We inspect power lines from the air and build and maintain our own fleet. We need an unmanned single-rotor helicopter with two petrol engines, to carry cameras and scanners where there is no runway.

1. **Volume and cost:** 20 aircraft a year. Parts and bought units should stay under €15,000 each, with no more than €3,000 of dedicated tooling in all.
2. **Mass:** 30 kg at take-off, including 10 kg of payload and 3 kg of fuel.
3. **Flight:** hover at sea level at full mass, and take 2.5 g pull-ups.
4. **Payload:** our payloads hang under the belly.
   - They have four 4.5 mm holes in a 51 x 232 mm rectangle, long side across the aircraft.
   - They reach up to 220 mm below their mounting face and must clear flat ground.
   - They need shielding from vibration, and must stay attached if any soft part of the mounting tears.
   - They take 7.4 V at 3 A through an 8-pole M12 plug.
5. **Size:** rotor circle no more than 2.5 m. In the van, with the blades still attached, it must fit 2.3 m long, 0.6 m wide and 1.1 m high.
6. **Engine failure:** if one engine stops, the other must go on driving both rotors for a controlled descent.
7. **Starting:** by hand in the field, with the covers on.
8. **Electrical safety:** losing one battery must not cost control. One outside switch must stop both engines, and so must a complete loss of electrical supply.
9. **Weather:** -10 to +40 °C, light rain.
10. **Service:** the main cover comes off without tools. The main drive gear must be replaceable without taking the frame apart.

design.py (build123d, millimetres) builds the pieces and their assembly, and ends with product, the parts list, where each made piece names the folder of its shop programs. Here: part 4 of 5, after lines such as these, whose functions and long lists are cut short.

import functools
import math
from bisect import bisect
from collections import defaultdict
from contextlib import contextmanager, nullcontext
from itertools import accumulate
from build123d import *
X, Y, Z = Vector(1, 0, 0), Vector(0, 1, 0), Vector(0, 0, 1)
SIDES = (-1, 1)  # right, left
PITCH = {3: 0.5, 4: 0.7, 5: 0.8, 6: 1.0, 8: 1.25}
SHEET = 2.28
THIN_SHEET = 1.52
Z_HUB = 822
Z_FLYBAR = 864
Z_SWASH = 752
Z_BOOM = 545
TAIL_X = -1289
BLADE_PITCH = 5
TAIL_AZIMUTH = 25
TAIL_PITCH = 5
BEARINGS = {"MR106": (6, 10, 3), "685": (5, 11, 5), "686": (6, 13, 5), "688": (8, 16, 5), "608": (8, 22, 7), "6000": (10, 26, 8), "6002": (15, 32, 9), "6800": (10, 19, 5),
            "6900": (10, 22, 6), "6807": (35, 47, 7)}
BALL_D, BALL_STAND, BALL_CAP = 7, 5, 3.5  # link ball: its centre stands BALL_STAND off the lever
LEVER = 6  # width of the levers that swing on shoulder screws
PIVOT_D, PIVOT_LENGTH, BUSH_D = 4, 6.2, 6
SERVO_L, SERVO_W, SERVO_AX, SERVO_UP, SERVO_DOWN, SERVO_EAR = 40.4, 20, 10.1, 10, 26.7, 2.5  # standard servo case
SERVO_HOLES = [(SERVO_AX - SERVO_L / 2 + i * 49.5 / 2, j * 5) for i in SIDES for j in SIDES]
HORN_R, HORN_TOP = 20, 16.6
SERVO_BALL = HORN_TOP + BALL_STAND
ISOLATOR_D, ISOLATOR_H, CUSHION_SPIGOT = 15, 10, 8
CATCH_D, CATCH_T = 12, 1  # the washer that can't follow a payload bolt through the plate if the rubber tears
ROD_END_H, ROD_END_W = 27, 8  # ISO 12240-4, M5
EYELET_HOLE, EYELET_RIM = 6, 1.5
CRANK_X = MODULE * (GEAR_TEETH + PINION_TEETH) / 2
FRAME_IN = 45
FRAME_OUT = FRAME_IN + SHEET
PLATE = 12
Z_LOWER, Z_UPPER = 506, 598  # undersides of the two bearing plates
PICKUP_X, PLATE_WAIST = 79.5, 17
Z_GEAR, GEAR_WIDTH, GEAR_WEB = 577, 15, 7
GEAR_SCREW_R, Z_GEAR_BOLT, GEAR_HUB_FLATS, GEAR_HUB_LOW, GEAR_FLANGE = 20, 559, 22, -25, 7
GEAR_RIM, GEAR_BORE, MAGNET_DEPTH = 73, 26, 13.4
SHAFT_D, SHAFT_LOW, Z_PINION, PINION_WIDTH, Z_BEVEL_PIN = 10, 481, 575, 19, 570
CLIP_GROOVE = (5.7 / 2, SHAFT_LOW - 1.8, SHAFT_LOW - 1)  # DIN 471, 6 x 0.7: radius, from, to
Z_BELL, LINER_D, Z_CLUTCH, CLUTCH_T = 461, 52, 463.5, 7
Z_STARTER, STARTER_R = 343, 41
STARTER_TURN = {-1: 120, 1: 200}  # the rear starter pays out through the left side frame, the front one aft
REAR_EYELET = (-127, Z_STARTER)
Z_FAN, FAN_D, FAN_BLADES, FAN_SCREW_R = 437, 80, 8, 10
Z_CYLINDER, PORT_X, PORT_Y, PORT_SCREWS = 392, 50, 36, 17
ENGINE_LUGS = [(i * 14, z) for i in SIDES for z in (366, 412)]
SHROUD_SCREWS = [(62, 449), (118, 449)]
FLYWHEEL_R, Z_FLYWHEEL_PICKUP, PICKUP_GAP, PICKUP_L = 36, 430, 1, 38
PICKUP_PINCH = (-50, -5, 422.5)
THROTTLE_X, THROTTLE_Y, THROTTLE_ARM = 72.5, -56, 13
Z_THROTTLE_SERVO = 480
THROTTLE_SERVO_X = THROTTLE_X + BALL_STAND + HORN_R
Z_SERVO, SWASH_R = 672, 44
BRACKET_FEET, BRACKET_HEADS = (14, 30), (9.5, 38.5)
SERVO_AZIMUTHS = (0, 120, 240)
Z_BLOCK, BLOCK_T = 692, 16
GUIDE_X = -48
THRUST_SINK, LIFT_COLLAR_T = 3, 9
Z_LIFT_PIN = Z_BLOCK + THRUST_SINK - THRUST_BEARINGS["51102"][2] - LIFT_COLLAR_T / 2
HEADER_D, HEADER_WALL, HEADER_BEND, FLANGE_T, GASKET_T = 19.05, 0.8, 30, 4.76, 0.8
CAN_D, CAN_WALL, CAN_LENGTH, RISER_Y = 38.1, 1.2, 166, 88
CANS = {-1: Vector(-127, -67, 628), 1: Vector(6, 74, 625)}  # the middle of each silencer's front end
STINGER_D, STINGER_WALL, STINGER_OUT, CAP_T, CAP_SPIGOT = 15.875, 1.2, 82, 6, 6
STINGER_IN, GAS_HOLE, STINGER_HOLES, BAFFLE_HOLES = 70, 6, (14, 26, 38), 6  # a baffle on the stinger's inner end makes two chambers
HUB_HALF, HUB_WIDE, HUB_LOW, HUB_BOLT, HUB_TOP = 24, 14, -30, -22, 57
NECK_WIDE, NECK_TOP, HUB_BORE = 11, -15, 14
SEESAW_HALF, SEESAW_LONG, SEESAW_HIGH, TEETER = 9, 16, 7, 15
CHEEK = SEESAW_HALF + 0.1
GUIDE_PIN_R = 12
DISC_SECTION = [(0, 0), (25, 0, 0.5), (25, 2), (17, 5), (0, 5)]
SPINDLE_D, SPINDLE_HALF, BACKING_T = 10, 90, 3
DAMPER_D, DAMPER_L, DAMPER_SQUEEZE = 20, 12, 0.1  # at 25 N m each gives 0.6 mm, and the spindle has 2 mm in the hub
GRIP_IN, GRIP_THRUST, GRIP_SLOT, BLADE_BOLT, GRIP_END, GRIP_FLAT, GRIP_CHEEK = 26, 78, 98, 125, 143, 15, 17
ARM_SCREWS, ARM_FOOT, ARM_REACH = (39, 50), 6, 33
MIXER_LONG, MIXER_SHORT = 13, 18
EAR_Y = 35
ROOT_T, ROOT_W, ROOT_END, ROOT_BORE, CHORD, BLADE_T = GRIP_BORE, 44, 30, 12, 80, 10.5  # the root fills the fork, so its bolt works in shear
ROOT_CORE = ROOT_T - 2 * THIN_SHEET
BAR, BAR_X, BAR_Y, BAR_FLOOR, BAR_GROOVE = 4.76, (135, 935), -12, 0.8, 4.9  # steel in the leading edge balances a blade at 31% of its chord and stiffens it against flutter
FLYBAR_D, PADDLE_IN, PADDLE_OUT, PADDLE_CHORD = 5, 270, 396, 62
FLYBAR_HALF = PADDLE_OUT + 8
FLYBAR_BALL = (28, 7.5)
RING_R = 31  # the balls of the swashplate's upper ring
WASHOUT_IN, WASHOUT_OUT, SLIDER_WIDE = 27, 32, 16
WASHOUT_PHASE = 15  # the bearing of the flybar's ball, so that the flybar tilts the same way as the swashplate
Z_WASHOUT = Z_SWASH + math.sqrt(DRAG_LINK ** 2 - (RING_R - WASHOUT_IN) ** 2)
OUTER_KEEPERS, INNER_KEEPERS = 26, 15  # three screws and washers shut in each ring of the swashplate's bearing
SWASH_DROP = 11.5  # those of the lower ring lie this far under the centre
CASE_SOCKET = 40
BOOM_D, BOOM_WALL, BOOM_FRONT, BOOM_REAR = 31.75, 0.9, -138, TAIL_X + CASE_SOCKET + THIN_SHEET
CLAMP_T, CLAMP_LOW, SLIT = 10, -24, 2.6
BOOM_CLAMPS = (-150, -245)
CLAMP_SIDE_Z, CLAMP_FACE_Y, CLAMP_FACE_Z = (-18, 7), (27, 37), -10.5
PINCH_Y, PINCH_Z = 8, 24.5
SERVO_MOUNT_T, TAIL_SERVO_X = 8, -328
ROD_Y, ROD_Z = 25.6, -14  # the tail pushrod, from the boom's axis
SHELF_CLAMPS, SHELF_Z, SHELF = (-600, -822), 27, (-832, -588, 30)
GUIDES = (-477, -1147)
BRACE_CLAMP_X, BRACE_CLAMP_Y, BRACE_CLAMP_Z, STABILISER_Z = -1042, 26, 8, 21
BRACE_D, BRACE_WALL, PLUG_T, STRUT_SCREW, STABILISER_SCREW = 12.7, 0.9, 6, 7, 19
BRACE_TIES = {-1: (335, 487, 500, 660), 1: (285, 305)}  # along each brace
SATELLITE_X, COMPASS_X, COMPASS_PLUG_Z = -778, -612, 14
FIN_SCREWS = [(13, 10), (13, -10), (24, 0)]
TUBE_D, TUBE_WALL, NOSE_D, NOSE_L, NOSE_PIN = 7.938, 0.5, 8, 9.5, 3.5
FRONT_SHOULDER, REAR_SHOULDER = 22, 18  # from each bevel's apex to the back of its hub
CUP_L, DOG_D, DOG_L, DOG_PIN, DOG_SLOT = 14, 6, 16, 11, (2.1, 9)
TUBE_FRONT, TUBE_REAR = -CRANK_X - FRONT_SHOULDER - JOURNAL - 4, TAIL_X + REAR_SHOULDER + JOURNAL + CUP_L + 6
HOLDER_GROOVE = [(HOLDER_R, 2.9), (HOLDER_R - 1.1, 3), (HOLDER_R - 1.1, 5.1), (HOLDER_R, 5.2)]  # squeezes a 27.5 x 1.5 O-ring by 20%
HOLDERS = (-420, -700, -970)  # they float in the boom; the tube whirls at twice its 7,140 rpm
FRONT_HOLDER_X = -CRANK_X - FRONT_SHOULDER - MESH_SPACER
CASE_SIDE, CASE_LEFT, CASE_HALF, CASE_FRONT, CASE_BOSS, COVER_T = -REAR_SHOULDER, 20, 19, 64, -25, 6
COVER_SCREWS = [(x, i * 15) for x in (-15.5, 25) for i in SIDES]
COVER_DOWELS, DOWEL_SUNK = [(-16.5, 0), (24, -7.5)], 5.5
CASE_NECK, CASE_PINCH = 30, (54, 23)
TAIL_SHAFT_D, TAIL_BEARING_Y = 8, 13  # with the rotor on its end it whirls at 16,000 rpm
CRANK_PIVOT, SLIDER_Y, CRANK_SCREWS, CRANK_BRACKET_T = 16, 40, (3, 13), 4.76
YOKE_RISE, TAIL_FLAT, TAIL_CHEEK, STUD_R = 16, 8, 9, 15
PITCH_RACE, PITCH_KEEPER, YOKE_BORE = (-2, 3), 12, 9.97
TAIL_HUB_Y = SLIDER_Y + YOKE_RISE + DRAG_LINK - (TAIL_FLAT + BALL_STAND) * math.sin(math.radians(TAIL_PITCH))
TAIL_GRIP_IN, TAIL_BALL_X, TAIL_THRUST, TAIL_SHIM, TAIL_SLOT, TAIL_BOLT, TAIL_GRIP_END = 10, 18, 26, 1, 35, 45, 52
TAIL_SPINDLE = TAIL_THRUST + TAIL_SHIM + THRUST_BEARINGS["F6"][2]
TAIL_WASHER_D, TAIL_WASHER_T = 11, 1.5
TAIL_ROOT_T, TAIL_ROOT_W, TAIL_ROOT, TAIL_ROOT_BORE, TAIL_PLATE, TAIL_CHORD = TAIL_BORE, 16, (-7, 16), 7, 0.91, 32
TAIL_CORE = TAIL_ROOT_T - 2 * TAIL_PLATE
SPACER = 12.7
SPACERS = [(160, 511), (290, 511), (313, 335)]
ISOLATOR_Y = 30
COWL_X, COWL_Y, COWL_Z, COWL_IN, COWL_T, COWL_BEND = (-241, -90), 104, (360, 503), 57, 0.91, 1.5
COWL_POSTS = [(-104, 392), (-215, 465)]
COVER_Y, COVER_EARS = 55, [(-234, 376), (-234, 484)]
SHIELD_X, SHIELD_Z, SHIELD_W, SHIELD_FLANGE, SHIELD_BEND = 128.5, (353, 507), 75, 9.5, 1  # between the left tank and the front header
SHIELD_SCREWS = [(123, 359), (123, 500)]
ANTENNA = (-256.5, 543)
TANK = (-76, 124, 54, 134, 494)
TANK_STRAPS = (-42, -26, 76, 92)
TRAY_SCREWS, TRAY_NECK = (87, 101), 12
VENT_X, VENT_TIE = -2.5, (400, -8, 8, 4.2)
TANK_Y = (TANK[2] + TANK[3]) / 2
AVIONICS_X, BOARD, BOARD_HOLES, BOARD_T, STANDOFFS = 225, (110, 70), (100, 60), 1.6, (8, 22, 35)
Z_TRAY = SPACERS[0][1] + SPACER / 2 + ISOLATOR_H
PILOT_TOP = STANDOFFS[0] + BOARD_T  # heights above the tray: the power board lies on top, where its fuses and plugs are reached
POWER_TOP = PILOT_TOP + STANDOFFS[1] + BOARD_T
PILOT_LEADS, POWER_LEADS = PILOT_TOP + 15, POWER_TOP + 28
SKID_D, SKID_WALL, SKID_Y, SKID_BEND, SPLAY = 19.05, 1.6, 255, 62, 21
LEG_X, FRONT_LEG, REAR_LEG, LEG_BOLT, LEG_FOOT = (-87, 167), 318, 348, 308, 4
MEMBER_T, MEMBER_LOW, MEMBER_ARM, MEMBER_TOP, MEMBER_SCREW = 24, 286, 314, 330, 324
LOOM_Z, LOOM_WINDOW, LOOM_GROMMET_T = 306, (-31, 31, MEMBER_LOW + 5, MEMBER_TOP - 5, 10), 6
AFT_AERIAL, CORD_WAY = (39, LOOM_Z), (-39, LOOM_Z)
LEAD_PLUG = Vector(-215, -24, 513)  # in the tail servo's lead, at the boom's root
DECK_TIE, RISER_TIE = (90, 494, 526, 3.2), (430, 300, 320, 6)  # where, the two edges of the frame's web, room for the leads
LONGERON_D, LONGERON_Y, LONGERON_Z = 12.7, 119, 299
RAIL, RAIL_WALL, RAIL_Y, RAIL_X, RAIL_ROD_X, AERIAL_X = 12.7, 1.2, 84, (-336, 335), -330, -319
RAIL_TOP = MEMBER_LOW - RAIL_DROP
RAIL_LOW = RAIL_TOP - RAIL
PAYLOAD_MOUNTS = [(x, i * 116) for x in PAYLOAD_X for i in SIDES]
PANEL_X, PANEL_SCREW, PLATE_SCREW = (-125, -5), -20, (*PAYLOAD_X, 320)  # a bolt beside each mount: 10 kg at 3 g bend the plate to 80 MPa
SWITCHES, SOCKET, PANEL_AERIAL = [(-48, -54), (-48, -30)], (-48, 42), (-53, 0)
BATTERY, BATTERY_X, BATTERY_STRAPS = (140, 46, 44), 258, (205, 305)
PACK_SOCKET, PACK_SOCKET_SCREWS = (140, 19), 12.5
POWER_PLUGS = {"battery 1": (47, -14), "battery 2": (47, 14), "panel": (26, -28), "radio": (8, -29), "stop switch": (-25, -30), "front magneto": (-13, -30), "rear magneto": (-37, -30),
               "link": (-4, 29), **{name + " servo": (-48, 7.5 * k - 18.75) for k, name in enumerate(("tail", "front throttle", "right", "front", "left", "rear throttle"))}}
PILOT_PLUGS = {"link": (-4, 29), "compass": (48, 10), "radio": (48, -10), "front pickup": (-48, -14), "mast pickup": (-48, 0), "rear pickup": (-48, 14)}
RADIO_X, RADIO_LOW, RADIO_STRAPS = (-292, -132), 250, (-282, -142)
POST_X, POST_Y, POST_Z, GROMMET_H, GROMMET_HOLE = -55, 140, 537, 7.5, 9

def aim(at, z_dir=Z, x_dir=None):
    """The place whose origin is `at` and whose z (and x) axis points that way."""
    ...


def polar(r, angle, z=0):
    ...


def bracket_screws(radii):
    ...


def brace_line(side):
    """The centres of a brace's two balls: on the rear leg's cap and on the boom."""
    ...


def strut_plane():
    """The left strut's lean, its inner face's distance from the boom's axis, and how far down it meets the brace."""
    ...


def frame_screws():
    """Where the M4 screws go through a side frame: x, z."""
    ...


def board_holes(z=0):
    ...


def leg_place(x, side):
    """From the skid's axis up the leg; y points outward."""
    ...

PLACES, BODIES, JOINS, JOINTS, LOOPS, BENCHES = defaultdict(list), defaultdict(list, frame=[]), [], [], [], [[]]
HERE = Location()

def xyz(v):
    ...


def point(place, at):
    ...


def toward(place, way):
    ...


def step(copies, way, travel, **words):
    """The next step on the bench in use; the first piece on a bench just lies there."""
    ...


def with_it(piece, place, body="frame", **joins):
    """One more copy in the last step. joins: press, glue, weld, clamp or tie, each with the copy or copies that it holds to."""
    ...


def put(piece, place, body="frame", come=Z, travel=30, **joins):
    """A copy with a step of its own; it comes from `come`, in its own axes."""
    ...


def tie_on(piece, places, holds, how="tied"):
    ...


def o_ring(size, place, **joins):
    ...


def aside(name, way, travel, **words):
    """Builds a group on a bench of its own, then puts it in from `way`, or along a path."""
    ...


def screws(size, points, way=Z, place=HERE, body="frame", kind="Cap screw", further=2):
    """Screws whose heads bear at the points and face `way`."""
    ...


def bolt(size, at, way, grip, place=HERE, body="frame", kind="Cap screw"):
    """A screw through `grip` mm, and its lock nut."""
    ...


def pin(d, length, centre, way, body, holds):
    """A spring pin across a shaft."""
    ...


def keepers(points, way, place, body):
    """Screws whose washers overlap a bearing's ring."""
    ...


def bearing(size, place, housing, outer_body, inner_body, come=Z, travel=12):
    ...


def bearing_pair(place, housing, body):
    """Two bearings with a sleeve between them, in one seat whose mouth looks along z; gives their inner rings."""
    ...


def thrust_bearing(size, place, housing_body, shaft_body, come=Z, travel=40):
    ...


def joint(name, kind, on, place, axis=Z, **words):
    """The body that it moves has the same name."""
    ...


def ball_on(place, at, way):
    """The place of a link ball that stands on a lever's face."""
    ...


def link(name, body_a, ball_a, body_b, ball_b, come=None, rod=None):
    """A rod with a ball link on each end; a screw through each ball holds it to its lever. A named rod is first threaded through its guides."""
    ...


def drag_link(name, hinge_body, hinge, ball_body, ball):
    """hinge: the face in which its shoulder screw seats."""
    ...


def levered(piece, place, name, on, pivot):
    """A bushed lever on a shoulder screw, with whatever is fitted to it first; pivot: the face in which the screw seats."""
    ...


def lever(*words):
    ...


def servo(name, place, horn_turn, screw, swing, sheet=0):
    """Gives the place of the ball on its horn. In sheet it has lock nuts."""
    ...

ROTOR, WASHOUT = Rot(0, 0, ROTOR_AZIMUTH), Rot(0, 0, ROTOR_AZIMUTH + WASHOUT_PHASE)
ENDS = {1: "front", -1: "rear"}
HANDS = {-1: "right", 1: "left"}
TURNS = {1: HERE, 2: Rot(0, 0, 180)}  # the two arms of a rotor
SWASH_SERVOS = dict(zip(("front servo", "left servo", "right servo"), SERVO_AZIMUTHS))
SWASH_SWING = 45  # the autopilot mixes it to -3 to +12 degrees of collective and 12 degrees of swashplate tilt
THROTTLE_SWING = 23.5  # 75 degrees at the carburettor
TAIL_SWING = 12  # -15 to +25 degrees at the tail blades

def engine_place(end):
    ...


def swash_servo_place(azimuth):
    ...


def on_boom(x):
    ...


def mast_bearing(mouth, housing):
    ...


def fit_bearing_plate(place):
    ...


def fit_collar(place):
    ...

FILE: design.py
def fit_gearbox():
    upper, lower = Pos(0, 0, Z_UPPER), aim((0, 0, Z_LOWER + PLATE), -Z)
    fit_bearing_plate(upper)
    put("Hall pickup", Pos(PICKUP_X, 0, Z_GEAR + GEAR_WIDTH + PICKUP_GAP), travel=42)  # it slides in its hole to set the gap
    screws("M4x10", [(PICKUP_X, 3 + 10, PLATE / 2)], Y, upper, kind="Set screw")
    horns = {}
    for name, azimuth in SWASH_SERVOS.items():
        with aside(name + " in its bracket", Z, 100):
            put("Servo bracket", swash_servo_place(azimuth))
            horns[name] = servo(name, swash_servo_place(azimuth), 0, "M3x8", SWASH_SWING)
    screws("M3x20", bracket_screws(BRACKET_FEET), -Z, Pos(0, 0, Z_UPPER))
    thrust_seat = aim((0, 0, Z_BLOCK + THRUST_SINK), -Z)
    with aside("mast", Z, 200):
        mast = put("Mast", ROTOR, "rotor")
        put("Lift collar", ROTOR * Pos(0, 0, Z_LIFT_PIN - LIFT_COLLAR_T / 2), "rotor", travel=140)
        pin(3, 24, ROTOR * Pos(0, 0, Z_LIFT_PIN), Y, "rotor", mast)
        thrust_bearing("51102", thrust_seat, "frame", "rotor", -Z, 130)
    joint("rotor", "hinge", "frame", Pos(0, 0, Z_HUB), -Z)
    with aside("top block", Z, 130):
        block = put("Top block", Pos(0, 0, Z_BLOCK))
        mast_bearing(Pos(0, 0, Z_BLOCK + BLOCK_T), block)
    screws("M3x25", bracket_screws(BRACKET_HEADS), Z, Pos(0, 0, Z_BLOCK + BLOCK_T))
    fit_collar(ROTOR * Pos(0, 0, Z_BLOCK + BLOCK_T))
    wheel = ROTOR * Pos(0, 0, Z_GEAR)
    with aside("main gear", -Z, 95):
        put("Gear hub", wheel, "rotor", clamp=mast)
        put("Main gear", wheel, "rotor")
        screws("M4x16", [polar(GEAR_SCREW_R, 60 * k, GEAR_WEB) for k in range(6)], Z, wheel, "rotor")
        for side in SIDES:
            put("Magnet", wheel * Pos(side * PICKUP_X, 0, MAGNET_DEPTH - 3), "rotor", -Z, GEAR_WIDTH)
            screws("M5x10", [(side * PICKUP_X, 0, MAGNET_DEPTH - 3 - 10)], -Z, wheel, "rotor", "Set screw")
    bolt("M5x30", (0, GEAR_HUB_FLATS / 2, Z_GEAR_BOLT), Y, GEAR_HUB_FLATS, ROTOR, "rotor", "Shanked bolt")
    for end in SIDES:
        body, place = ENDS[end] + " pinion", engine_place(end)
        with aside(body, -Z, 45):
            shaft = put("Pinion shaft", place, body)
            if end < 0:
                put("Drive bevel", place * Pos(0, 0, Z_BOOM), body, -Z, 115)
                pin(3, 16, place * Pos(0, 0, Z_BEVEL_PIN), Y, body, shaft)
        put("Shaft washer", place * Pos(0, 0, Z_UPPER + PLATE), body)
        screws("M5x10", [(0, 0, Z_UPPER + PLATE + 1.5)], Z, place, body)
        joint(body, "hinge", "frame", place * Pos(0, 0, Z_PINION))
    with aside("lower plate", -Z, 60):
        fit_bearing_plate(lower)
    for end in SIDES:
        body, place = ENDS[end] + " pinion", engine_place(end)
        put("Bell spacer", place * Pos(0, 0, Z_LOWER - 3), body, -Z, 45)
        with aside(ENDS[end] + " bell", -Z, 45):
            bell = put("Clutch bell", place, body)
            put("Freewheel", place * Pos(0, 0, SHAFT_LOW), body, press=bell)  # it drives anticlockwise seen from above
            put("Clutch liner", place, body, -Z, 20, glue=bell)
        put("Shim ring", place * Pos(0, 0, CLIP_GROOVE[2]), body, -Z)
        step([], Z, 0, in_place="opened")
        with_it("Circlip", place * Pos(0, 0, CLIP_GROOVE[2] - 0.7), body)
    return horns


def fit_engines():
    for end in SIDES:
        place, crank, throttle = engine_place(end), ENDS[end] + " pinion", ENDS[end] + " throttle"
        spindle = place * Pos(0, THROTTLE_Y, Z_CYLINDER)
        with aside(ENDS[end] + " engine", -Z, 60):
            put("Engine", place)
            with_it("Recoil starter", Pos(end * CRANK_X, 0, 0) * Rot(0, 0, STARTER_TURN[end]))
            with_it("Crankshaft", place, crank)
            with_it("Throttle lever", spindle, throttle)
            put("Fan", place * Pos(0, 0, Z_FAN), crank, travel=40)
            clutch = put("Clutch", place * Pos(0, 0, Z_CLUTCH) * Rot(0, 0, 90), crank)
            pilot = place * Pos(0, 0, Z_CLUTCH + CLUTCH_T - BEARINGS["MR106"][2])
            put("Bearing MR106 outer ring", pilot, crank, travel=8, glue=clutch)
            with_it("Bearing MR106 inner ring", pilot, crank)
            screws("M4x40", [(side * FAN_SCREW_R, 0, Z_CLUTCH + CLUTCH_T) for side in SIDES], Z, place, crank)
            shroud = put("Fan shroud", place, travel=110)
            put("Hall pickup", place * aim((-FLYWHEEL_R - PICKUP_GAP, 0, Z_FLYWHEEL_PICKUP), -X), travel=25, clamp=shroud)  # it counts the magneto's magnets
            bolt("M3x16", PICKUP_PINCH, -Y, -2 * PICKUP_PINCH[1], place)
        joint(throttle, "hinge", "frame", spindle * Pos(THROTTLE_X, 0, 0), X)


def fit_side_frame(side):
    """With its posts, and the throttle servo of the engine whose carburettor is on this side."""
    out, name = Y * side, ENDS[-side] + " throttle servo"
    with aside(HANDS[side] + " side", out, 70):
        frame = put("Side frame", aim((0, FRAME_OUT if side > 0 else -FRAME_IN, 0), -Y, X))
        for x, z in COVER_EARS + SHIELD_SCREWS * (side > 0):
            put("Clinch nut M3", aim((x, side * FRAME_IN, z), -out), travel=5, press=frame)
        for x, z in COWL_POSTS:
            put("Cowl post", aim((x, side * FRAME_OUT, z), out))
            screws("M4x10", [(x, side * FRAME_IN, z)], -out)
        if side > 0:
            put("Cord eyelet", aim((REAR_EYELET[0], FRAME_OUT, REAR_EYELET[1]), out), travel=8, glue=frame)
        horn = servo(name, engine_place(-side) * aim((THROTTLE_SERVO_X, -FRAME_OUT, Z_THROTTLE_SERVO), -Y, -Z), 180, "M3x10", THROTTLE_SWING, SHEET)
    screws("M4x10", [(x, side * FRAME_OUT, z) for x, z in frame_screws()[0]], out)
    screws("M5x12", [(end * (CRANK_X + x), side * FRAME_OUT, z) for end in SIDES for x, z in ENGINE_LUGS], out)
    screws("2.9x9.5", [(end * (CRANK_X + x), side * FRAME_OUT, z) for end in SIDES for x, z in SHROUD_SCREWS], out, kind="Tapping screw")
    if side < 0:
        put("Post spacer", aim((POST_X, -FRAME_IN, POST_Z), Y), travel=110)
    put("Stud M5x20", aim((POST_X, side * (FRAME_OUT + 9), POST_Z), out), travel=14)
    put("Canopy post", aim((POST_X, side * FRAME_OUT, POST_Z), out), travel=14)
    tie_on("Deck tie", [aim((end * DECK_TIE[0], side * FRAME_IN, DECK_TIE[1]), out, X * -side) for end in SIDES], frame)
    tie_on("Riser tie", [aim((RISER_TIE[1], side * FRAME_IN, RISER_TIE[0]), out, Z * side)], frame)
    tie_on("Vent tie", [aim((VENT_TIE[1], side * FRAME_OUT, VENT_TIE[0]), -out, Z * -side)], frame)
    link(ENDS[-side] + " throttle link", name, horn, ENDS[-side] + " throttle", ball_on(engine_place(-side), (THROTTLE_X, THROTTLE_Y - THROTTLE_ARM, Z_CYLINDER), X), toward(engine_place(-side), (3, -1, 0)))


def knob_rests():
    """The rear and the front starter's knobs rest on their eyelets."""
    return aim((REAR_EYELET[0], FRAME_OUT + EYELET_RIM, REAR_EYELET[1]), Y), aim((LEG_X[0] - MEMBER_T / 2 - EYELET_RIM, *CORD_WAY), -X)

def fit_frame():
    for side in SIDES:
        fit_side_frame(side)
    for x in LEG_X:
        member = put("Cross member", Pos(x, 0, 0), come=-Z, travel=20)
        put("Loom grommet", aim((x - LOOM_GROMMET_T / 2, 0, 0), X, Y), travel=20, press=member)
        for face in SIDES if x < 0 else ():
            put("Cord eyelet", aim((x + face * MEMBER_T / 2, *CORD_WAY), X * face), travel=8, glue=member)
    for rest in knob_rests():
        put("Starter handle", rest)
    for k, (x, z) in enumerate(SPACERS):
        place = aim((x, 0, z), Z if k < 2 else X, X if k < 2 else -Z)
        put("Frame spacer", place)
        for side in SIDES:
            put("Gel mount" if k < 2 else "Nose peg", place * Pos(0, side * ISOLATOR_Y, SPACER / 2), travel=10)
    for side in SIDES:
        screws("M4x10", [(x, side * FRAME_OUT, z) for x, z in frame_screws()[1]], Y * side)


def fit_landing_gear():
    for side in SIDES:
        put("Longeron", aim((LEG_X[0] + MEMBER_T / 2, side * LONGERON_Y, LONGERON_Z), X), come=X * side)
        for x, way in zip(LEG_X, SIDES):
            screws("M5x35", [(x + way * MEMBER_T / 2, side * LONGERON_Y, LONGERON_Z)], X * way)
        rear, front = (leg_place(x, side) for x in LEG_X)
        with aside(HANDS[side] + " skid", toward(rear, -Z), 60):
            skid = put("Skid", Pos(0, side * SKID_Y, SKID_D / 2))
            leg_tube = put("Rear leg", rear, weld=skid)
            put("Front leg", front, weld=skid)
        for place in (rear, front):
            bolt("M4x30", (side * -MEMBER_T / 2, 0, LEG_BOLT), X * -side, MEMBER_T, place)
        put("Leg cap", rear * Pos(0, 0, REAR_LEG), travel=20, glue=leg_tube)


def fit_payload_rail():
    under = RAIL_LOW - SHEET
    with aside("payload rail", -Z, 40):
        with aside("payload plate", -Z, 20):
            plate = put("Payload plate", Pos(0, 0, under))
            for x, y in PAYLOAD_MOUNTS:
                put("Payload cushion", aim((x, y, under), -Z), travel=5)
                put("Payload cushion", Pos(x, y, RAIL_LOW), travel=5)
                put("Wide washer M4", Pos(x, y, RAIL_LOW + ISOLATOR_H), travel=5)
                bolt("M4x35", (x, y, RAIL_LOW + ISOLATOR_H + CATCH_T), Z, SHEET + 2 * ISOLATOR_H + CATCH_T)
            packs = [put("Battery", Pos(BATTERY_X, side * (BATTERY[1] + 0.4) / 2, under), come=-Z) for side in SIDES]
            tie_on("Battery strap", [Pos(x, 0, under) for x in BATTERY_STRAPS], [plate, *packs])
            for side in SIDES:
                place = Pos(PACK_SOCKET[0], side * PACK_SOCKET[1], RAIL_LOW)
                socket = put("Pack socket", place, travel=14)
                screws("M3x6", [(0, i * PACK_SOCKET_SCREWS, -SHEET) for i in SIDES], -Z, place)
                put("Pack plug", place * Pos(0, 0, -SHEET - 8), come=-Z, travel=10, press=socket)  # held by its sprung contacts
        rod = aim((RAIL_ROD_X, 0, RAIL_TOP - RAIL / 2), Y)
        with aside("rails", Z, 30):
            put("Rail rod", rod)
            rails = [put("Rail", Pos(0, side * RAIL_Y, RAIL_TOP - RAIL / 2), come=Y * side, travel=15) for side in SIDES]
            for side in SIDES:
                put("Washer M3", rod * aim((0, 0, side * (RAIL_Y + RAIL / 2)), Z * side), travel=5)
                screws("M3x8", [(0, 0, side * (RAIL_Y + RAIL / 2 + 0.5))], Z * side, rod)
                for x in (*LEG_X, PANEL_SCREW, *PLATE_SCREW, *[AERIAL_X] * (side < 0)):
                    put("Rail sleeve", Pos(x, side * RAIL_Y, RAIL_LOW + RAIL_WALL), travel=14)
        with aside("service panel", -Z, 30):
            put("Service panel", Pos(0, 0, under))
            for piece, nut, (x, y) in [*(("Toggle switch", "Switch nut", at) for at in SWITCHES), ("Payload socket", "Socket nut", SOCKET)]:
                put(piece, aim((x, y, under), -Z), come=-Z, travel=20)
                put(nut, aim((x, y, under), -Z), travel=16)
            put("Aerial", aim((*PANEL_AERIAL, under), -Z), travel=20)
            put("Lock nut M4", Pos(*PANEL_AERIAL, RAIL_LOW), travel=18)
        for x in (PANEL_SCREW, *PLATE_SCREW):
            for side in SIDES:
                bolt("M4x20", (x, side * RAIL_Y, under), -Z, SHEET + RAIL)
        radio = put("Radio", HERE, come=-Z)
        tie_on("Radio strap", [Pos(x, 0, 0) for x in RADIO_STRAPS], [radio, *rails])
        put("Aerial", aim((AERIAL_X, -RAIL_Y, RAIL_LOW), -Z), travel=20)
        put("Lock nut M4", Pos(AERIAL_X, -RAIL_Y, RAIL_TOP), travel=8)
        for x in LEG_X:
            for side in SIDES:
                put("Rail spacer", Pos(x, side * RAIL_Y, RAIL_TOP), travel=5)
    screws("M4x30", [(x, side * RAIL_Y, under) for x in LEG_X for side in SIDES], -Z)
    put("Aerial", aim((LEG_X[0] - MEMBER_T / 2, *AFT_AERIAL), -X), travel=20)


def fit_tail_rotor(case):
    """Gives the ball on the bell crank."""
    shaft = case * aim((0, 0, 0), Y, X)
    rotor = shaft * Rot(0, 0, TAIL_AZIMUTH)
    cover = case * aim((0, CASE_SIDE, 0), -Y, X)
    with aside("tail shaft", -Y, 115):
        spindle = put("Tail shaft", shaft, "tail rotor")
        put("Mitre gear", shaft * Rot(0, 180, 0), "tail rotor", travel=20)
        pin(2, 16, shaft * Pos(0, 0, NOSE_PIN - REAR_SHOULDER), Y, "tail rotor", spindle)
        put("Tail spacer", shaft, "tail rotor", travel=100)
    joint("tail rotor", "hinge", "frame", shaft * Pos(0, 0, TAIL_HUB_Y))
    with aside("tail cover", -Y, 12):
        bearing("688", cover, put("Tail cover", cover), "frame", "tail rotor", -Z)
    screws("M3x8", [(x, z, COVER_T - 3.2) for x, z in COVER_SCREWS], Z, cover)
    put("Fin", cover * Pos(0, 0, COVER_T))
    screws("M3x8", [(x, z, COVER_T + SHEET) for x, z in FIN_SCREWS], Z, cover)
    slider, ring = rotor * Pos(0, 0, SLIDER_Y), shaft * Pos(0, 0, SLIDER_Y)
    with aside("pitch slider", Y, 60):
        with aside("pitch ring", Y, 25):
            housing = put("Pitch ring", ring, "pitch ring")
            bearing("6800", ring * Pos(0, 0, PITCH_RACE[0]), housing, "pitch ring", "tail slider")
            keepers([(0, -PITCH_KEEPER, PITCH_RACE[1])], Z, ring, "pitch ring")
            put("Ball stud", ring * aim((0, STUD_R, 0), Y), "pitch ring", travel=7)
        sleeve = put("Pitch sleeve", slider, "tail slider", -Z, 25)
        put("Pitch yoke", slider * Pos(0, 0, YOKE_RISE), "tail slider", travel=20, press=sleeve)
    joint("tail slider", "slide", "tail rotor", slider)
    joint("pitch ring", "hinge", "tail slider", ring)
    pivot = case * Pos(CRANK_PIVOT, SLIDER_Y, CASE_BOSS)
    crank = pivot * Pos(0, 0, (PIVOT_LENGTH - LEVER) / 2)
    with aside("bell crank on its bracket", -Z, 15):
        put("Crank bracket", case * Pos(CRANK_PIVOT, 0, CASE_BOSS - CRANK_BRACKET_T))
        lever("Bell crank", crank, "bell crank", "frame", pivot)
    screws("M3x10", [(CRANK_PIVOT, y, CASE_BOSS - CRANK_BRACKET_T) for y in CRANK_SCREWS], -Z, case)
    LOOPS.append({"type": "slot", "between": ["bell crank", "pitch ring"], "at": xyz(point(crank, (-CRANK_PIVOT, 0, LEVER / 2))), "axis": xyz(X), "along": xyz(Z)})
    head = rotor * Pos(0, 0, TAIL_HUB_Y)
    put("Tail hub", head * aim((0, 0, 0), X, Z), "tail rotor", X, 15)
    pin(2, 14, head, Y, "tail rotor", spindle)
    for k, arm in TURNS.items():
        body = f"tail blade {k}"
        blade = head * arm * Rot(TAIL_PITCH, 0, 0)
        grip = blade * aim((0, 0, 0), X, Z)
        with aside(f"tail grip {k}", toward(grip, Z), 25):
            housing = put("Tail grip", grip, body)
            bearing("686", grip * Pos(0, 0, TAIL_GRIP_IN), housing, body, "tail rotor", -Z)
            bearing("686", grip * Pos(0, 0, TAIL_THRUST - BEARINGS["686"][2]), housing, body, "tail rotor", Z, 35)
        put("Thrust shim", grip * Pos(0, 0, TAIL_THRUST), body)
        thrust_bearing("F6", grip * Pos(0, 0, TAIL_THRUST + TAIL_SHIM), body, "tail rotor", travel=30)
        put("Tail grip washer", grip * Pos(0, 0, TAIL_SPINDLE), "tail rotor")
        screws("M3x8", [(0, 0, TAIL_SPINDLE + TAIL_WASHER_T)], Z, grip, "tail rotor")
        with aside(f"bushed {body}", toward(blade, X), 20):
            root = blade * Pos(TAIL_BOLT, 0, 0) * Rot(180, 0, 0)
            wood = put("Tail blade", root, body)
            plates = [put("Tail root plate", root * Pos(0, 0, z), body, Z * side, 5, glue=wood) for side, z in zip(SIDES, (-TAIL_ROOT_T / 2, TAIL_CORE / 2))]
            put("Tail bush", root, body, travel=15, glue=[wood, *plates])
        bolt("M4x25", (TAIL_BOLT, 0, TAIL_CHEEK), Z, 2 * TAIL_CHEEK, blade, body, "Shanked bolt")
        joint(body, "hinge", "tail rotor", grip)
        hinge = slider * arm * aim((TAIL_BALL_X - PIVOT_LENGTH / 2, TAIL_FLAT + BALL_STAND, YOKE_RISE), X)
        ball = ball_on(blade, (TAIL_BALL_X, TAIL_FLAT, 0), Y)
        drag_link(f"tail link {k}", "tail slider", hinge, body, ball)
        screws("M3x12", [Z * BALL_CAP], Z, ball, body)
    return ball_on(crank, (0, ROD_Y - SLIDER_Y, LEVER), Z)


def fit_torque_tube(boom):
    body, apex, dog = "torque tube", aim((-CRANK_X, 0, Z_BOOM), -X, Z), aim((TUBE_REAR, 0, Z_BOOM), X, Z)
    with aside("front bearings", X, 30):
        holder = put("Front holder", aim((FRONT_HOLDER_X, 0, Z_BOOM), -X, Z), glue=boom)
        races = bearing_pair(aim((FRONT_HOLDER_X, 0, Z_BOOM), X, Z), holder, body)
    screws("M3x12", [(BOOM_CLAMPS[0], 0, Z_BOOM + CLAMP_LOW)], -Z)  # through clamp and boom into the front holder
    with aside(body, -X, BOOM_FRONT - BOOM_REAR + 40):
        pipe = put("Torque tube", aim((TUBE_FRONT, 0, Z_BOOM), -X), body)
        shaft = put("Tube end", apex * Pos(0, 0, FRONT_SHOULDER), body, -Z, 22, glue=[pipe, *races])
        for k, x in enumerate(HOLDERS):
            with aside(f"tube bearing {k + 1}", -X, x - TAIL_X):
                place = aim((x, 0, Z_BOOM), -X, Z)
                holder = put("Bearing holder", place)
                JOINS.append([bearing("608", place, holder, "frame", body, -Z), pipe, "glue"])
                o_ring("27.5x1.5", place * Pos(0, 0, (HOLDER_GROOVE[1][1] + HOLDER_GROOVE[2][1]) / 2), press=[holder, boom])
        pin(2, 12, dog * Pos(0, 0, -DOG_PIN), Y, body, put("Tube dog", dog, body, -Z, 22, glue=pipe))
    put("Mesh spacer", apex * Pos(0, 0, FRONT_SHOULDER), body, -Z, 15)
    put("Tube bevel", apex, body, -Z, 15)
    pin(3, 20, apex * Pos(0, 0, FRONT_SHOULDER - NOSE_PIN), Y, body, shaft)
    joint(body, "hinge", "frame", on_boom(TUBE_FRONT))


def fit_tail_case(case, boom):
    body, apex = "tail input", case * aim((0, 0, 0), X, Z)
    with aside("tail case", -X, 50):
        housing = put("Tail case", case, clamp=boom)
        race = bearing("688", case * aim((0, TAIL_BEARING_Y, 0), Y), housing, "frame", "tail rotor", -Z, 40)
        JOINS.append([race, "Tail shaft-1", "press"])  # a push fit; gear and spacer locate the shaft
        for x, z in COVER_DOWELS:
            put("Dowel 3x10", case * aim((x, CASE_SIDE + DOWEL_SUNK, z), -Y), travel=8, press=housing)
        races = bearing_pair(apex * Pos(0, 0, CASE_SOCKET), housing, body)
        shaft = put("Input shaft", apex * Pos(0, 0, REAR_SHOULDER), body, travel=60, glue=races)
        for piece, place, off in (("Mesh spacer", apex * Pos(0, 0, REAR_SHOULDER), 13), ("Mitre gear", apex, 11)):  # in through the open side, then onto the shaft
            step([], Z, 0, path=[[-off, 0, 0], [0, -35, 0]])
            with_it(piece, place, body)
        pin(2, 16, apex * Pos(0, 0, REAR_SHOULDER - NOSE_PIN), Y, body, shaft)
        put("Bearing retainer", apex * Pos(0, 0, CASE_SOCKET))
    screws("M3x16", [(CASE_PINCH[0], PINCH_Y, CASE_PINCH[1])], Y, case)
    joint(body, "hinge", "frame", on_boom(TAIL_X + CASE_SOCKET))


def strut_place(side):
    lean, off, _ = strut_plane()
    out = Vector(0, side * math.cos(math.radians(lean)), math.sin(math.radians(lean)))
    return aim(Vector(SHELF_CLAMPS[0], 0, Z_BOOM) + out * off, out, X * -side)


def fit_boom():
    tail_servo = aim((TAIL_SERVO_X, ROD_Y - SERVO_BALL, Z_BOOM + ROD_Z - HORN_R), Y, X)
    mounts = sorted({TAIL_SERVO_X + x for x, _ in SERVO_HOLES})
    rings = [*((x, "Boom clamp", 0) for x in BOOM_CLAMPS), *((x, "Servo mount", -70) for x in mounts), *((x, "Shelf clamp", 180) for x in SHELF_CLAMPS),
             *((x, "Rod guide", None) for x in GUIDES), (BRACE_CLAMP_X, "Brace clamp", 180)]
    case, deck = Pos(TAIL_X, 0, Z_BOOM), Z_BOOM + SHELF_Z + SHEET
    with aside("tail", -X, 170):
        boom = put("Boom", aim((BOOM_FRONT, 0, Z_BOOM), -X, Z))
        for x, piece, angle in sorted(rings, reverse=True):
            put(piece, on_boom(x), come=-Z, travel=x - BOOM_REAR + 10, **{"glue" if angle is None else "clamp": boom})
            if angle is not None:
                screws("M3x16", [(-PINCH_Y, PINCH_Z, 0)], -X, on_boom(x) * Rot(0, 0, angle))
        fit_torque_tube(boom)
        fit_tail_case(case, boom)
        crank_ball = fit_tail_rotor(case)
        horn = servo("tail servo", tail_servo, 180, "M3x10", TAIL_SWING)
        link("tail pushrod", "tail servo", horn, "bell crank", crank_ball, rod="Tail pushrod")
        for side in SIDES:
            put("Strut", strut_place(side))
            screws("M3x8", [(0, STRUT_SCREW, SHEET)], Z, strut_place(side))
        put("Stabiliser", Pos(0, 0, Z_BOOM + STABILISER_Z))
        screws("M3x6", [(BRACE_CLAMP_X, side * STABILISER_SCREW, Z_BOOM + STABILISER_Z + SHEET) for side in SIDES])
        shelf = put("Shelf", Pos(0, 0, deck - SHEET))
        screws("M4x10", [(x, 0, deck) for x in SHELF_CLAMPS])
        put("Satellite antenna", Pos(SATELLITE_X, 0, deck), glue=shelf)
        box = put("Compass box", Pos(COMPASS_X, 0, deck), glue=shelf)
        put("Compass plug", aim((COMPASS_X, 0, deck + COMPASS_PLUG_Z), X), travel=12, press=box)  # held by its push-pull latch
    for side in SIDES:
        screws("M4x10", [(x, side * FRAME_OUT, z) for x, z in frame_screws()[2]], Y * side)
        (front, rear), strut = brace_line(side), strut_place(side)
        way = (rear - front).normalized()
        eyes = [(aim(front, toward(leg_place(0, side), Y)), way, "M5x20"), (aim(rear, Y * side), -way, "M5x16")]
        with aside(HANDS[side] + " brace", Y * side, 30):
            pipe = put("Brace", aim(front + way * (ROD_END_H + PLUG_T), way, toward(strut, Z)))
            for ball, inward, _ in eyes:
                eye = toward(ball, Z)
                put("Brace plug", aim(ball.position + inward * (ROD_END_H + PLUG_T), inward), come=-Z, travel=20, glue=pipe)
                put("Stud M5x20", aim(ball.position + inward * (ROD_END_H - 10), -inward), travel=12)
                put("Rod end", aim(ball.position, eye - inward * eye.dot(inward), inward), come=-X, travel=12)
                with_it("Rod end ball", ball)
        for ball, _, size in eyes:
            screws(size, [Z * (ROD_END_W / 2)], Z, ball)
        bolt("M3x20", (0, -strut_plane()[2], SHEET + BRACE_D), Z, SHEET + BRACE_D, strut)
        tie_on("Brace tie", [aim(front + way * along, way) for along in BRACE_TIES[side]], pipe)


def fit_swashplate(horns):
    upper, lower, washout = ROTOR * Pos(0, 0, Z_SWASH), Pos(0, 0, Z_SWASH - SWASH_DROP), WASHOUT * Pos(0, 0, Z_WASHOUT)
    driven, half = WASHOUT * Pos(0, 0, Z_SWASH), BEARINGS["6807"][2] / 2
    guide, roller = aim((GUIDE_X, 0, Z_BLOCK), -X, -Y), lower * aim((GUIDE_X - SHEET / 2, 0, 0), -X)
    put("Swash guide", guide, travel=12)
    screws("M3x8", [(side * 4.5, BLOCK_T / 2, SHEET) for side in SIDES], Z, guide)
    with aside("swashplate", Z, 85):
        ring = put("Swash lower ring", lower, "lower ring")
        race = bearing("6807", lower * Pos(0, 0, -half), ring, "lower ring", "swashplate")
        keepers([polar(OUTER_KEEPERS, a, half) for a in SERVO_AZIMUTHS], Z, lower, "lower ring")
        put("Dowel 3x30", lower * aim((-27, 0, 0), -X), "lower ring", travel=12, press=ring)
        put("Guide roller", roller, "guide roller", travel=14)
        ring = put("Swash upper ring", upper, "swashplate", travel=12, press=race)
        keepers([polar(INNER_KEEPERS, a, -SWASH_DROP - half) for a in SERVO_AZIMUTHS], -Z, upper, "swashplate")
        put("Swash race", upper, "swashplate", travel=15, press=ring)
        with_it("Swash ball", upper, "collective")
    joint("collective", "slide", "rotor", upper)
    joint("swashplate", "ball", "collective", upper)
    joint("lower ring", "hinge", "swashplate", lower)
    joint("guide roller", "slide", "lower ring", roller)
    LOOPS.append({"type": "slot", "between": ["frame", "guide roller"], "at": xyz(roller.position), "axis": xyz(X), "along": xyz(Z)})
    for name, azimuth in SWASH_SERVOS.items():
        link(name + " link", name, horns[name], "lower ring", ball_on(lower, polar(SWASH_R - BALL_STAND, azimuth), polar(1, azimuth)))
    joint("washout", "slide", "rotor", washout)
    with aside("washout", Z, 70):
        slider = put("Washout slider", washout, "washout")
        put("Slider bush", washout, "washout", travel=16, press=slider)
        for k, turn in TURNS.items():
            with levered("Washout arm", washout * turn, f"washout arm {k}", "washout", washout * turn * aim((0, SLIDER_WIDE, 0), Y)):
                drag_link(f"drag link {k}", f"washout arm {k}", washout * turn * aim((-WASHOUT_IN, PIVOT_LENGTH / 2, 0), -Y), "swashplate", ball_on(driven * turn, (BALL_STAND - RING_R, 0, 0), -X))
    for turn in TURNS.values():
        screws("M3x12", [(-RING_R - BALL_CAP, 0, 0)], -X, driven * turn, "swashplate")


def fit_rotor_head():
    head, top = ROTOR * Pos(0, 0, Z_HUB), ROTOR * Pos(0, 0, Z_FLYBAR)
    pitched = {k: head * turn * Rot(-BLADE_PITCH, 0, 0) for k, turn in TURNS.items()}
    with aside("rotor head", Z, 45):
        hub = put("Rotor hub", head, "rotor", clamp="Mast-1")
        for turn in TURNS.values():
            put("Dowel 3x30", head * turn * aim(polar(GUIDE_PIN_R, WASHOUT_PHASE, HUB_LOW + 8), -Z), "rotor", travel=10, press=hub)
            put("Pivot bush", top * turn * aim((CHEEK, 0, 0), X), "rotor", travel=8, press=hub)
            put("Damper", head * turn * aim((HUB_HALF - DAMPER_L, 0, 0), X), "rotor", travel=14)
        put("Spindle", head * aim((0, 0, 0), X), "rotor", travel=120)
        for k, blade in pitched.items():
            body, grip = f"pitch {k}", blade * aim((0, 0, 0), X, Z)
            put("Damper shim", grip * Pos(0, 0, HUB_HALF), "rotor", travel=70)
            with aside(f"grip {k}", toward(grip, Z), 70):
                housing = put("Blade grip", grip, body)
                bearing("6000", grip * Pos(0, 0, GRIP_IN), housing, body, "rotor", -Z)
                bearing("6900", grip * Pos(0, 0, GRIP_THRUST - 6.5), housing, body, "rotor", Z, 90)
            put("Backing washer", grip * Pos(0, 0, GRIP_THRUST), body, travel=85)
            thrust_bearing("51100", grip * Pos(0, 0, GRIP_THRUST + BACKING_T), body, "rotor", travel=85)
            put("Spindle washer", grip * Pos(0, 0, SPINDLE_HALF), "rotor", travel=75)
            screws("M6x16", [(0, 0, SPINDLE_HALF + 2.5)], Z, grip, "rotor")
            joint(body, "hinge", "rotor", grip, -Z)
        with aside("seesaw", Z, 25):
            seesaw = put("Seesaw", top, "teeter")
            for turn in TURNS.values():
                bearing("685", top * turn * aim((0, SEESAW_LONG, 0), -Y), seesaw, "teeter", "flybar", -Z)
        for turn in TURNS.values():
            put("Shoulder screw", top * turn * aim((SEESAW_HALF, 0, 0), X), "teeter", travel=13)
        put("Head disc", head * Pos(0, 0, HUB_TOP), "rotor")
        screws("M3x10", [(side * (CHEEK + LEVER / 2), 0, HUB_TOP + DISC_SECTION[-1][1]) for side in SIDES], Z, head, "rotor", "Button screw")
    bolt("M5x30", (0, NECK_WIDE, HUB_BOLT), Y, 2 * NECK_WIDE, head, "rotor", "Shanked bolt")
    joint("teeter", "hinge", "rotor", top, X, range=[-TEETER, TEETER], holds_by="load")
    joint("flybar", "hinge", "teeter", top, Y)
    bar = put("Flybar", top * aim((0, 0, 0), Y), "flybar", travel=FLYBAR_HALF + 20)
    for k, turn in TURNS.items():
        arm = top * turn * aim((0, SEESAW_LONG, 0), Y, X)
        put("Flybar arm", arm, "flybar", travel=FLYBAR_HALF)
        screws("M3x4", [(0, FLYBAR_D / 2 + 4, 0.6 + LEVER / 2)], Y, arm, "flybar", "Set screw")
        put("Paddle", top * turn * Rot(0, 0, 90), "flybar", X, 140, glue=bar)
        put("Lock nut M5", top * turn * aim((0, PADDLE_OUT, 0), Y), "flybar", travel=10)
        link(f"flybar link {k}", f"washout arm {k}", ball_on(WASHOUT * turn, (WASHOUT_OUT, SLIDER_WIDE + 0.1 + LEVER, Z_WASHOUT), Y), "flybar", ball_on(top * turn, (FLYBAR_BALL[0] - BALL_STAND, FLYBAR_BALL[1], 0), X))
    for k, blade in pitched.items():
        body, mixer, pivot = f"pitch {k}", f"mixer {k}", blade * aim((0, -ARM_REACH, 0), -Y, X)
        put("Pitch arm", blade, body, -Y, 4)
        screws("M4x12", [(x, -GRIP_FLAT - ARM_FOOT, 0) for x in ARM_SCREWS], -Y, blade, body)
        place = pivot * Pos(0, 0, (PIVOT_LENGTH - LEVER) / 2)
        lever("Mixing lever", place, mixer, body, pivot)
        link(f"swash link {k}", mixer, ball_on(place, (-MIXER_LONG, 0, LEVER), Z), "swashplate", ball_on(ROTOR * TURNS[k], (0, BALL_STAND - RING_R, Z_SWASH), -Y))
        link(f"seesaw link {k}", mixer, ball_on(place, (MIXER_SHORT, 0, LEVER), Z), "teeter", ball_on(top * TURNS[k], (MIXER_SHORT, -EAR_Y, 0), -Y))
    return pitched


def fit_blades(pitched):
    for k, blade in pitched.items():
        body, root = f"lag {k}", blade * Pos(BLADE_BOLT, 0, 0)
        with aside(f"blade {k}", toward(root, X), 50):
            wood = put("Main blade", root, body)
            put("Balance bar", root * Pos(0, BAR_Y, BAR_FLOOR - BAR / 2), body, -Z, 10, glue=wood)
            plates = [put("Root plate", root * Pos(0, 0, z), body, Z * side, 5, glue=wood) for side, z in zip(SIDES, (-ROOT_T / 2, ROOT_CORE / 2))]
            put("Root bush", root, body, travel=28, glue=[wood, *plates])
        bolt("M8x45", (0, 0, GRIP_CHEEK), Z, 2 * GRIP_CHEEK, root, f"pitch {k}", "Shanked bolt")
        joint(body, "hinge", f"pitch {k}", root, range=[-103, 96.5], holds_by=[f"Blade grip-{k}", plates[1]])


def fit_headers():
    for end in SIDES:
        port = engine_place(end) * aim((PORT_X, PORT_Y, Z_CYLINDER), Y, X)
        put("Exhaust gasket", port, travel=20)
        with aside(ENDS[end] + " header", Y * end, 20):
            foot = put("Exhaust flange", port * Pos(0, 0, GASKET_T))
            pipe = put(ENDS[end].capitalize() + " header", HERE, come=Y * end, travel=8, weld=foot)
            tie_on(ENDS[end].capitalize() + " header wrap", [HERE], pipe, "wound")
        screws("M5x12", [(side * PORT_SCREWS, 0, GASKET_T + FLANGE_T) for side in SIDES], Z, port, further=60)


def fit_silencers():
    for end in SIDES:
        face = BOOM_CLAMPS[end < 0] - CLAMP_T / 2
        inlet = aim(CANS[end], X)
        outlet = inlet * aim((0, 0, -CAN_LENGTH), -Z)
        with aside(ENDS[end] + " silencer", -X, 70):
            can = put("Silencer", inlet * Rot(180, 0, 0))
            put(HANDS[end].capitalize() + " silencer bracket", aim((face - SHEET * (end > 0), 0, Z_BOOM), X * end, Y * end), come=Z * -end, travel=50, weld=can)
            put("Inlet cap", inlet, travel=8, weld=can)
            with aside(ENDS[end] + " stinger", -X, STINGER_IN + 10):
                pipe = put("Stinger", outlet * Pos(0, 0, -STINGER_IN))
                put("Baffle", outlet * Pos(0, 0, -STINGER_IN - THIN_SHEET), come=-Z, travel=8, weld=pipe)
                put("Outlet cap", outlet, travel=STINGER_OUT + 10, weld=[pipe, can])
            step([], Z, 0, in_place="wound")
            with_it("Packing ring", inlet)
        screws("M4x10", [(face - SHEET, end * y, Z_BOOM + CLAMP_FACE_Z) for y in CLAMP_FACE_Y], -X)
    antenna = aim((ANTENNA[0], -FRAME_OUT, ANTENNA[1]), -Y, X)
    put("Telemetry antenna", antenna, come=-X, travel=90)
    bolt("M3x16", (0, 0, 9), Z, 9 + SHEET, antenna)
    put("Lead plug", Pos(LEAD_PLUG), come=-Z, travel=8)


def fit_covers_and_tanks():
    put("Head cover", HERE, come=-X, travel=70)
    put("Heat shield", aim((SHIELD_X, FRAME_OUT, 0), -X, Z), come=Y, travel=90)
    screws("M3x6", [(x, FRAME_OUT + COWL_T, z) for x, z in SHIELD_SCREWS], Y, kind="Button screw")
    for side in SIDES:
        screws("M3x8", [(x, side * (FRAME_OUT + 3), z) for x, z in COVER_EARS], Y * side)
        put("Cowl " + HANDS[side], HERE, come=Y * side, travel=50)
        for x, z in COWL_POSTS:
            put("Washer M4", aim((x, side * COWL_Y, z), Y * side), travel=5)
        screws("M4x8", [(x, side * (COWL_Y + 0.8), z) for x, z in COWL_POSTS], Y * side)
        tray = put("Tank tray", Pos(0, side * TANK_Y, MEMBER_ARM), travel=10)
        screws("M4x8", [(x, side * y, MEMBER_ARM + SHEET) for x in LEG_X for y in TRAY_SCREWS])
        tank = put("Fuel tank", Pos(0, side * TANK_Y, 0), come=Y * side, travel=90)
        tie_on("Tank strap", [Pos(x, side * TANK_Y, 0) for x in TANK_STRAPS], [tank, tray])


def fit_avionics():
    tray = Pos(AVIONICS_X, 0, Z_TRAY)
    floor = tray * Pos(0, 0, THIN_SHEET)
    with aside("avionics tray", Z, 30):
        sheet = put("Avionics tray", tray)
        for at in board_holes():
            put("Clinch nut M3", tray * aim(at, -Z), travel=5, press=sheet)
    for x, _ in SPACERS[:2]:
        for side in SIDES:
            put("Lock nut M4", floor * Pos(x - AVIONICS_X, side * ISOLATOR_Y, 0), travel=8)
    z = 0
    for high, board in zip(STANDOFFS, ("Autopilot board", "Power board", None)):
        for at in board_holes(z):
            put(f"Standoff {high}", floor * Pos(at), travel=7)
        z += high
        if board:
            put(board, floor * Pos(0, 0, z))
            z += BOARD_T
    for end in SIDES:
        put("Lead gland", floor * aim((end * (BOARD[0] / 2 + 0.5), 0, 0), X * end, Y * end), come=Y, travel=75, glue=sheet)
    put("Avionics cover", floor, travel=80)
    screws("M3x8", board_holes(z + 2), Z, floor)


def fit_canopy():
    halves = []
    with aside("canopy", X, 600, path=[[12, 0, 0], [0, 0, 8], [590, 0, 0]]):
        for side in SIDES:
            with aside(HANDS[side] + " half", Y * side, 160):
                halves.append(put("Canopy " + HANDS[side], HERE, glue=halves[:]))
                for vent in ("Front", "Upper"):
                    put(f"{vent} mesh {HANDS[side]}", HERE, come=Y * -side, travel=60, glue=halves[-1])
                put("Grommet", aim((POST_X, side * POST_Y, POST_Z), Y * side), come=-Z, travel=8)
                if side < 0:
                    rib = put("Nose rib", HERE, come=Y, travel=130, glue=halves[0])
        JOINS.append([rib, halves[1], "glue"])
    for side in SIDES:
        put("Thumb screw", aim((POST_X, side * (POST_Y + GROMMET_H), POST_Z), Y * side), travel=18)


def lay_out():
    horns = fit_gearbox()
    fit_engines()
    fit_frame()
    fit_headers()
    fit_covers_and_tanks()
    fit_landing_gear()
    fit_payload_rail()
    fit_boom()
    fit_silencers()
    fit_swashplate(horns)
    pitched = fit_rotor_head()
    fit_avionics()
    fit_blades(pitched)
    fit_canopy()


def cable(d, finish, *corners):
    """Straight between the corners, with a bend of four diameters at each."""
    p = [Vector(c) for c in corners]
    ways = [(b - a).normalized() for a, b in zip(p, p[1:])]
    through = [(p[0], ways[0])]
    for k in range(1, len(p) - 1):
        run = min(4 * d * math.tan(math.radians(ways[k - 1].get_angle(ways[k])) / 2) + d, 0.48 * (p[k] - p[k - 1]).length, 0.48 * (p[k + 1] - p[k]).length)
        through += [(p[k] - ways[k - 1] * run, ways[k - 1]), (p[k] + ways[k] * run, ways[k])]
    return {"d": d, "finish": finish, "through": [["frame", xyz(at), xyz(way)] for at, way in [*through, (p[-1], ways[-1])]]}


def plug(name, pilot=False):
    """The last two corners of a lead that comes down into a board's plug."""
    x, y = (PILOT_PLUGS if pilot else POWER_PLUGS)[name]
    return [Vector(AVIONICS_X + x, y, Z_TRAY + THIN_SHEET + z) for z in ((PILOT_LEADS, PILOT_TOP) if pilot else (POWER_LEADS, POWER_TOP))]


def belly_way(start, lane, riser, name, pilot=False):
    """Forward from x = start through the grommets of the cross members, then up in a tie on a side frame to the boards."""
    over, end = plug(name, pilot)
    rise, y, slot = 312 - 8 * pilot, math.copysign(FRAME_IN - RISER_TIE[3] / 2, lane), 0.85 * lane
    return ((start, lane, LOOM_Z), (262, lane, LOOM_Z), (riser - 18, y, 350), (riser, y, 395), (riser, y, 465), (rise, slot, 525), (rise, slot, over.Z),
            *([] if over.X > AVIONICS_X + 40 else [(AVIONICS_X + 42, slot, over.Z)]), over, end)


def deck_way(start, side, z, name, pilot=False):
    """Forward from x = start in the ties on a side frame, clear of the gears, to the rear of the boards."""
    over, end = plug(name, pilot)
    y = side * (FRAME_IN - DECK_TIE[3] / 2)
    return (start, y, z), (118, y, z), (140, over.Y, over.Z), over, end

def looms():
    black, deck = "black rubber", Z_BOOM + SHELF_Z + SHEET
    front, rear = brace_line(1)
    on_brace = lambda x, angle: front + (rear - front) * ((x - front.X) / (rear.X - front.X)) + (Z * 9).rotate(Axis.X, angle)
    leads = [cable(3, black, (COMPASS_X + 38, 0, deck + COMPASS_PLUG_Z), (-548, 2, 586), (-518, 22, 572), (-494, 50, 535), (-476, 76, 478), (-446, 92, 446), on_brace(-400, 0), on_brace(-300, 45), on_brace(-200, 90), (-184, 104, 348), (-176, 52, 330), *belly_way(-160, 22, 316, "compass", True)),
             cable(2.5, black, (SATELLITE_X + 35, 0, deck + 3), (COMPASS_X - 91, 0, deck + 3)),
             cable(2.5, black, (ANTENNA[0], -52, ANTENNA[1] - 5), (ANTENNA[0], -54, 516), (-222, -56, 516), (-210, -56, 526.5), (-210, 56, 526.5), (-224, 52, 508), (-224, 52, RAIL_TOP)),
             cable(3, black, (RADIO_X[1], -10, 268), (-112, -6, 272), *belly_way(-112, -4, 303, "radio", True)),
             cable(3, black, (RADIO_X[1], 8, 268), (-112, 6, 272), *belly_way(-112, 4.5, 306, "radio")),
             cable(2.5, black, (RADIO_X[0], -56, 256), (AERIAL_X, -56, 256), (AERIAL_X, 5.5 - RAIL_Y, 256)),
             cable(2.5, black, (-150, 62, RAIL_TOP), (-150, 62, 294), (-112, 62, AFT_AERIAL[1]), (-112, AFT_AERIAL[0] + 5.5, AFT_AERIAL[1])),
             cable(2.5, black, (RADIO_X[1], 22, 256), (-100, 22, 256), (-84, 0, 256), (PANEL_AERIAL[0] - 5.5, 0, 256)),
             cable(3, black, (SOCKET[0] - 2.5, SOCKET[1], RAIL_LOW + 8), (SOCKET[0] - 2.5, SOCKET[1], 282), (-106, SOCKET[1], 280), (-118, SOCKET[1], 268), (RADIO_X[1], SOCKET[1], 268)),
             cable(4, black, (SOCKET[0] + 2, SOCKET[1], RAIL_LOW + 8), (SOCKET[0] + 2, SOCKET[1], 296), (-10, 6, 298), *belly_way(30, -21.5, 316.5, "panel"))]
    master, stop = ([(x, y, RAIL_LOW + 15), (x, y, 294), (-14, y / 2 - 6, 300)] for x, y in SWITCHES)
    leads += [cable(2.5, black, *master, *belly_way(50, -21.5, 316.5, "panel")), cable(2.5, black, *stop, *belly_way(30, -7, 305, "stop switch"))]  # the first runs on in the socket's sleeve
    for side, end in zip(SIDES, ("battery 1", "battery 2")):
        x, y, z = PACK_SOCKET[0], side * PACK_SOCKET[1], RAIL_LOW - SHEET - 12.5
        leads += [cable(5, black, (BATTERY_X - BATTERY[0] / 2, y, z), (x + 10, y, z)), cable(5, "red rubber", (x, y, RAIL_LOW + 8), *belly_way(x, side * 11, 309 + side * 1.5, end))]
    for end, rest, run in zip(SIDES, knob_rests(), (8, MEMBER_T + 16)):
        leads.append(cable(3, "grey rubber", Vector(end * CRANK_X, 0, Z_STARTER) + polar(STARTER_R, STARTER_TURN[end]), point(rest, Z * -run), point(rest, Z * 22)))
    for end, start, lane, riser in ((1, 144, -16.5, 312.3), (-1, -118, 0.5, 302.5)):
        wire = [point(engine_place(end), p) for p in ((48, -16, 419), (48, -30, 419), (34, -40, 412), (34, -40, 322))]
        leads.append(cable(2.5, black, *wire, *belly_way(start, lane, riser, ENDS[end] + " magneto")))
    for name, azimuth in SWASH_SERVOS.items():
        tail = [point(swash_servo_place(azimuth), p) for p in ((SERVO_AX - SERVO_L, 0, -21), (-50, 0, -21))]
        lane = plug(name)[0].Y
        round_tower = {0: [(50, -44, 622)], 120: [(40, 30, 622)], 240: [(-52, -28, 622), (-20, -54, 622), (44, -54, 622)]}[azimuth]
        leads.append(cable(2.5, black, *tail, *round_tower, (70, 3 * lane + 14 * math.copysign(1, lane), 622), (134, 2 * lane, 622), (146, lane, plug(name)[0].Z), *plug(name)))
    for end in SIDES:
        tail = [point(engine_place(end), p) for p in ((-FLYWHEEL_R - PICKUP_GAP - PICKUP_L, 0, Z_FLYWHEEL_PICKUP), (-90, 0, Z_FLYWHEEL_PICKUP), (-70, -36, 470), (-52, -39, 500))]
        leads.append(cable(2.5, black, *tail, *deck_way(end * 50, -end, 523.8, ENDS[end] + " pickup", True)))
    tip = Z_GEAR + GEAR_WIDTH + PICKUP_GAP + PICKUP_L
    leads += [cable(2.5, black, (PICKUP_X, 0, tip), (PICKUP_X, 0, tip + 14), (154, 0, tip + 14), (156, 0, plug("mast pickup", True)[0].Z), *plug("mast pickup", True)),
              cable(2.5, black, (TAIL_SERVO_X + SERVO_AX, -17, 511), LEAD_PLUG - X * 35, LEAD_PLUG + X * 72, *deck_way(-120, -1, 521, "tail servo")),
              cable(2.5, black, (-198, 26, Z_THROTTLE_SERVO + 30.3), (-198, 26, 521), (-176, 28, 519), (-166, 30, 513), (-140, 30, 513), *deck_way(-120, 1, 521, "rear throttle servo")),
              cable(2.5, black, (198, -26, Z_THROTTLE_SERVO + 30.3), (198, -26, 521), (182, -12, 520), (176, -12, 498), (140, -12, 498), (140, -12, plug("front throttle servo")[0].Z), *plug("front throttle servo")),
              cable(3, "grey rubber", plug("link")[1], plug("link")[1] + Z * 16, plug("link")[1] + Vector(0, 9, 16), plug("link", True)[0] + Y * 9, *plug("link", True))]
    for side in SIDES:
        nipple = point(engine_place(-side), (42, -68, Z_CYLINDER + 23))
        leads.append(cable(4, "yellow rubber", (23 if side > 0 else 37, side * TANK_Y, TANK[4] + 22), (23 if side > 0 else 37, side * TANK_Y, 545), (30 - 55 * side, side * 80, 522), (nipple.X, nipple.Y, 512), nipple))
        vent, beside = Vector(37 if side > 0 else 23, side * TANK_Y, TANK[4] + 22), side * (FRAME_OUT + VENT_TIE[3] / 2)  # down the frame, and overboard under the belly
        leads.append(cable(4, "yellow rubber", vent, vent + Z * 22, (vent.X - 8, side * 62, 538), (VENT_X, beside + side * 3, 512), (VENT_X, beside, 480), (VENT_X, beside, 245)))
    return leads


# ================================================================ what each piece is
def made(material, finish, *names, **words):
    return {name: {"folder": name.lower().replace(" ", "_"), "material": material, "finish": finish, **words} for name in names}


def unit(title, finish, material, grams, *threads, **words):
    return {"bought": title, "finish": finish, "material": material, "grams": grams, **({"threads": list(threads)} if threads else {}), **words}


def thread(m, at, way, length, male=False, pitch=None):
    return {"male": male, "d": m, "pitch": pitch or PITCH[m], "from": xyz(at), "to": xyz(Vector(at) + way * length)}


def standard_parts():
    """Screws, nuts, pins and bearings take their standard from their names."""
    standards = {"Cap screw": "ISO4762 ", "Button screw": "ISO7380 ", "Set screw": "ISO4026 ", "Tapping screw": "TAPPING ", "Lock nut": "ISO10511 ", "Washer": "ISO7089 ", "Dowel": "ISO2338 ",
                 "Stud": "ROD ", "Link rod": "ROD M3x", "Clinch nut": "CLINCH ", "Bearing 6": "BEARING 6"}
    return {name: {"bought": title + name[len(kind):].split()[0], "finish": "blackened steel" if "screw" in kind else "bright steel"}
            for name in PLACES for kind, title in standards.items() if name.startswith(kind)}
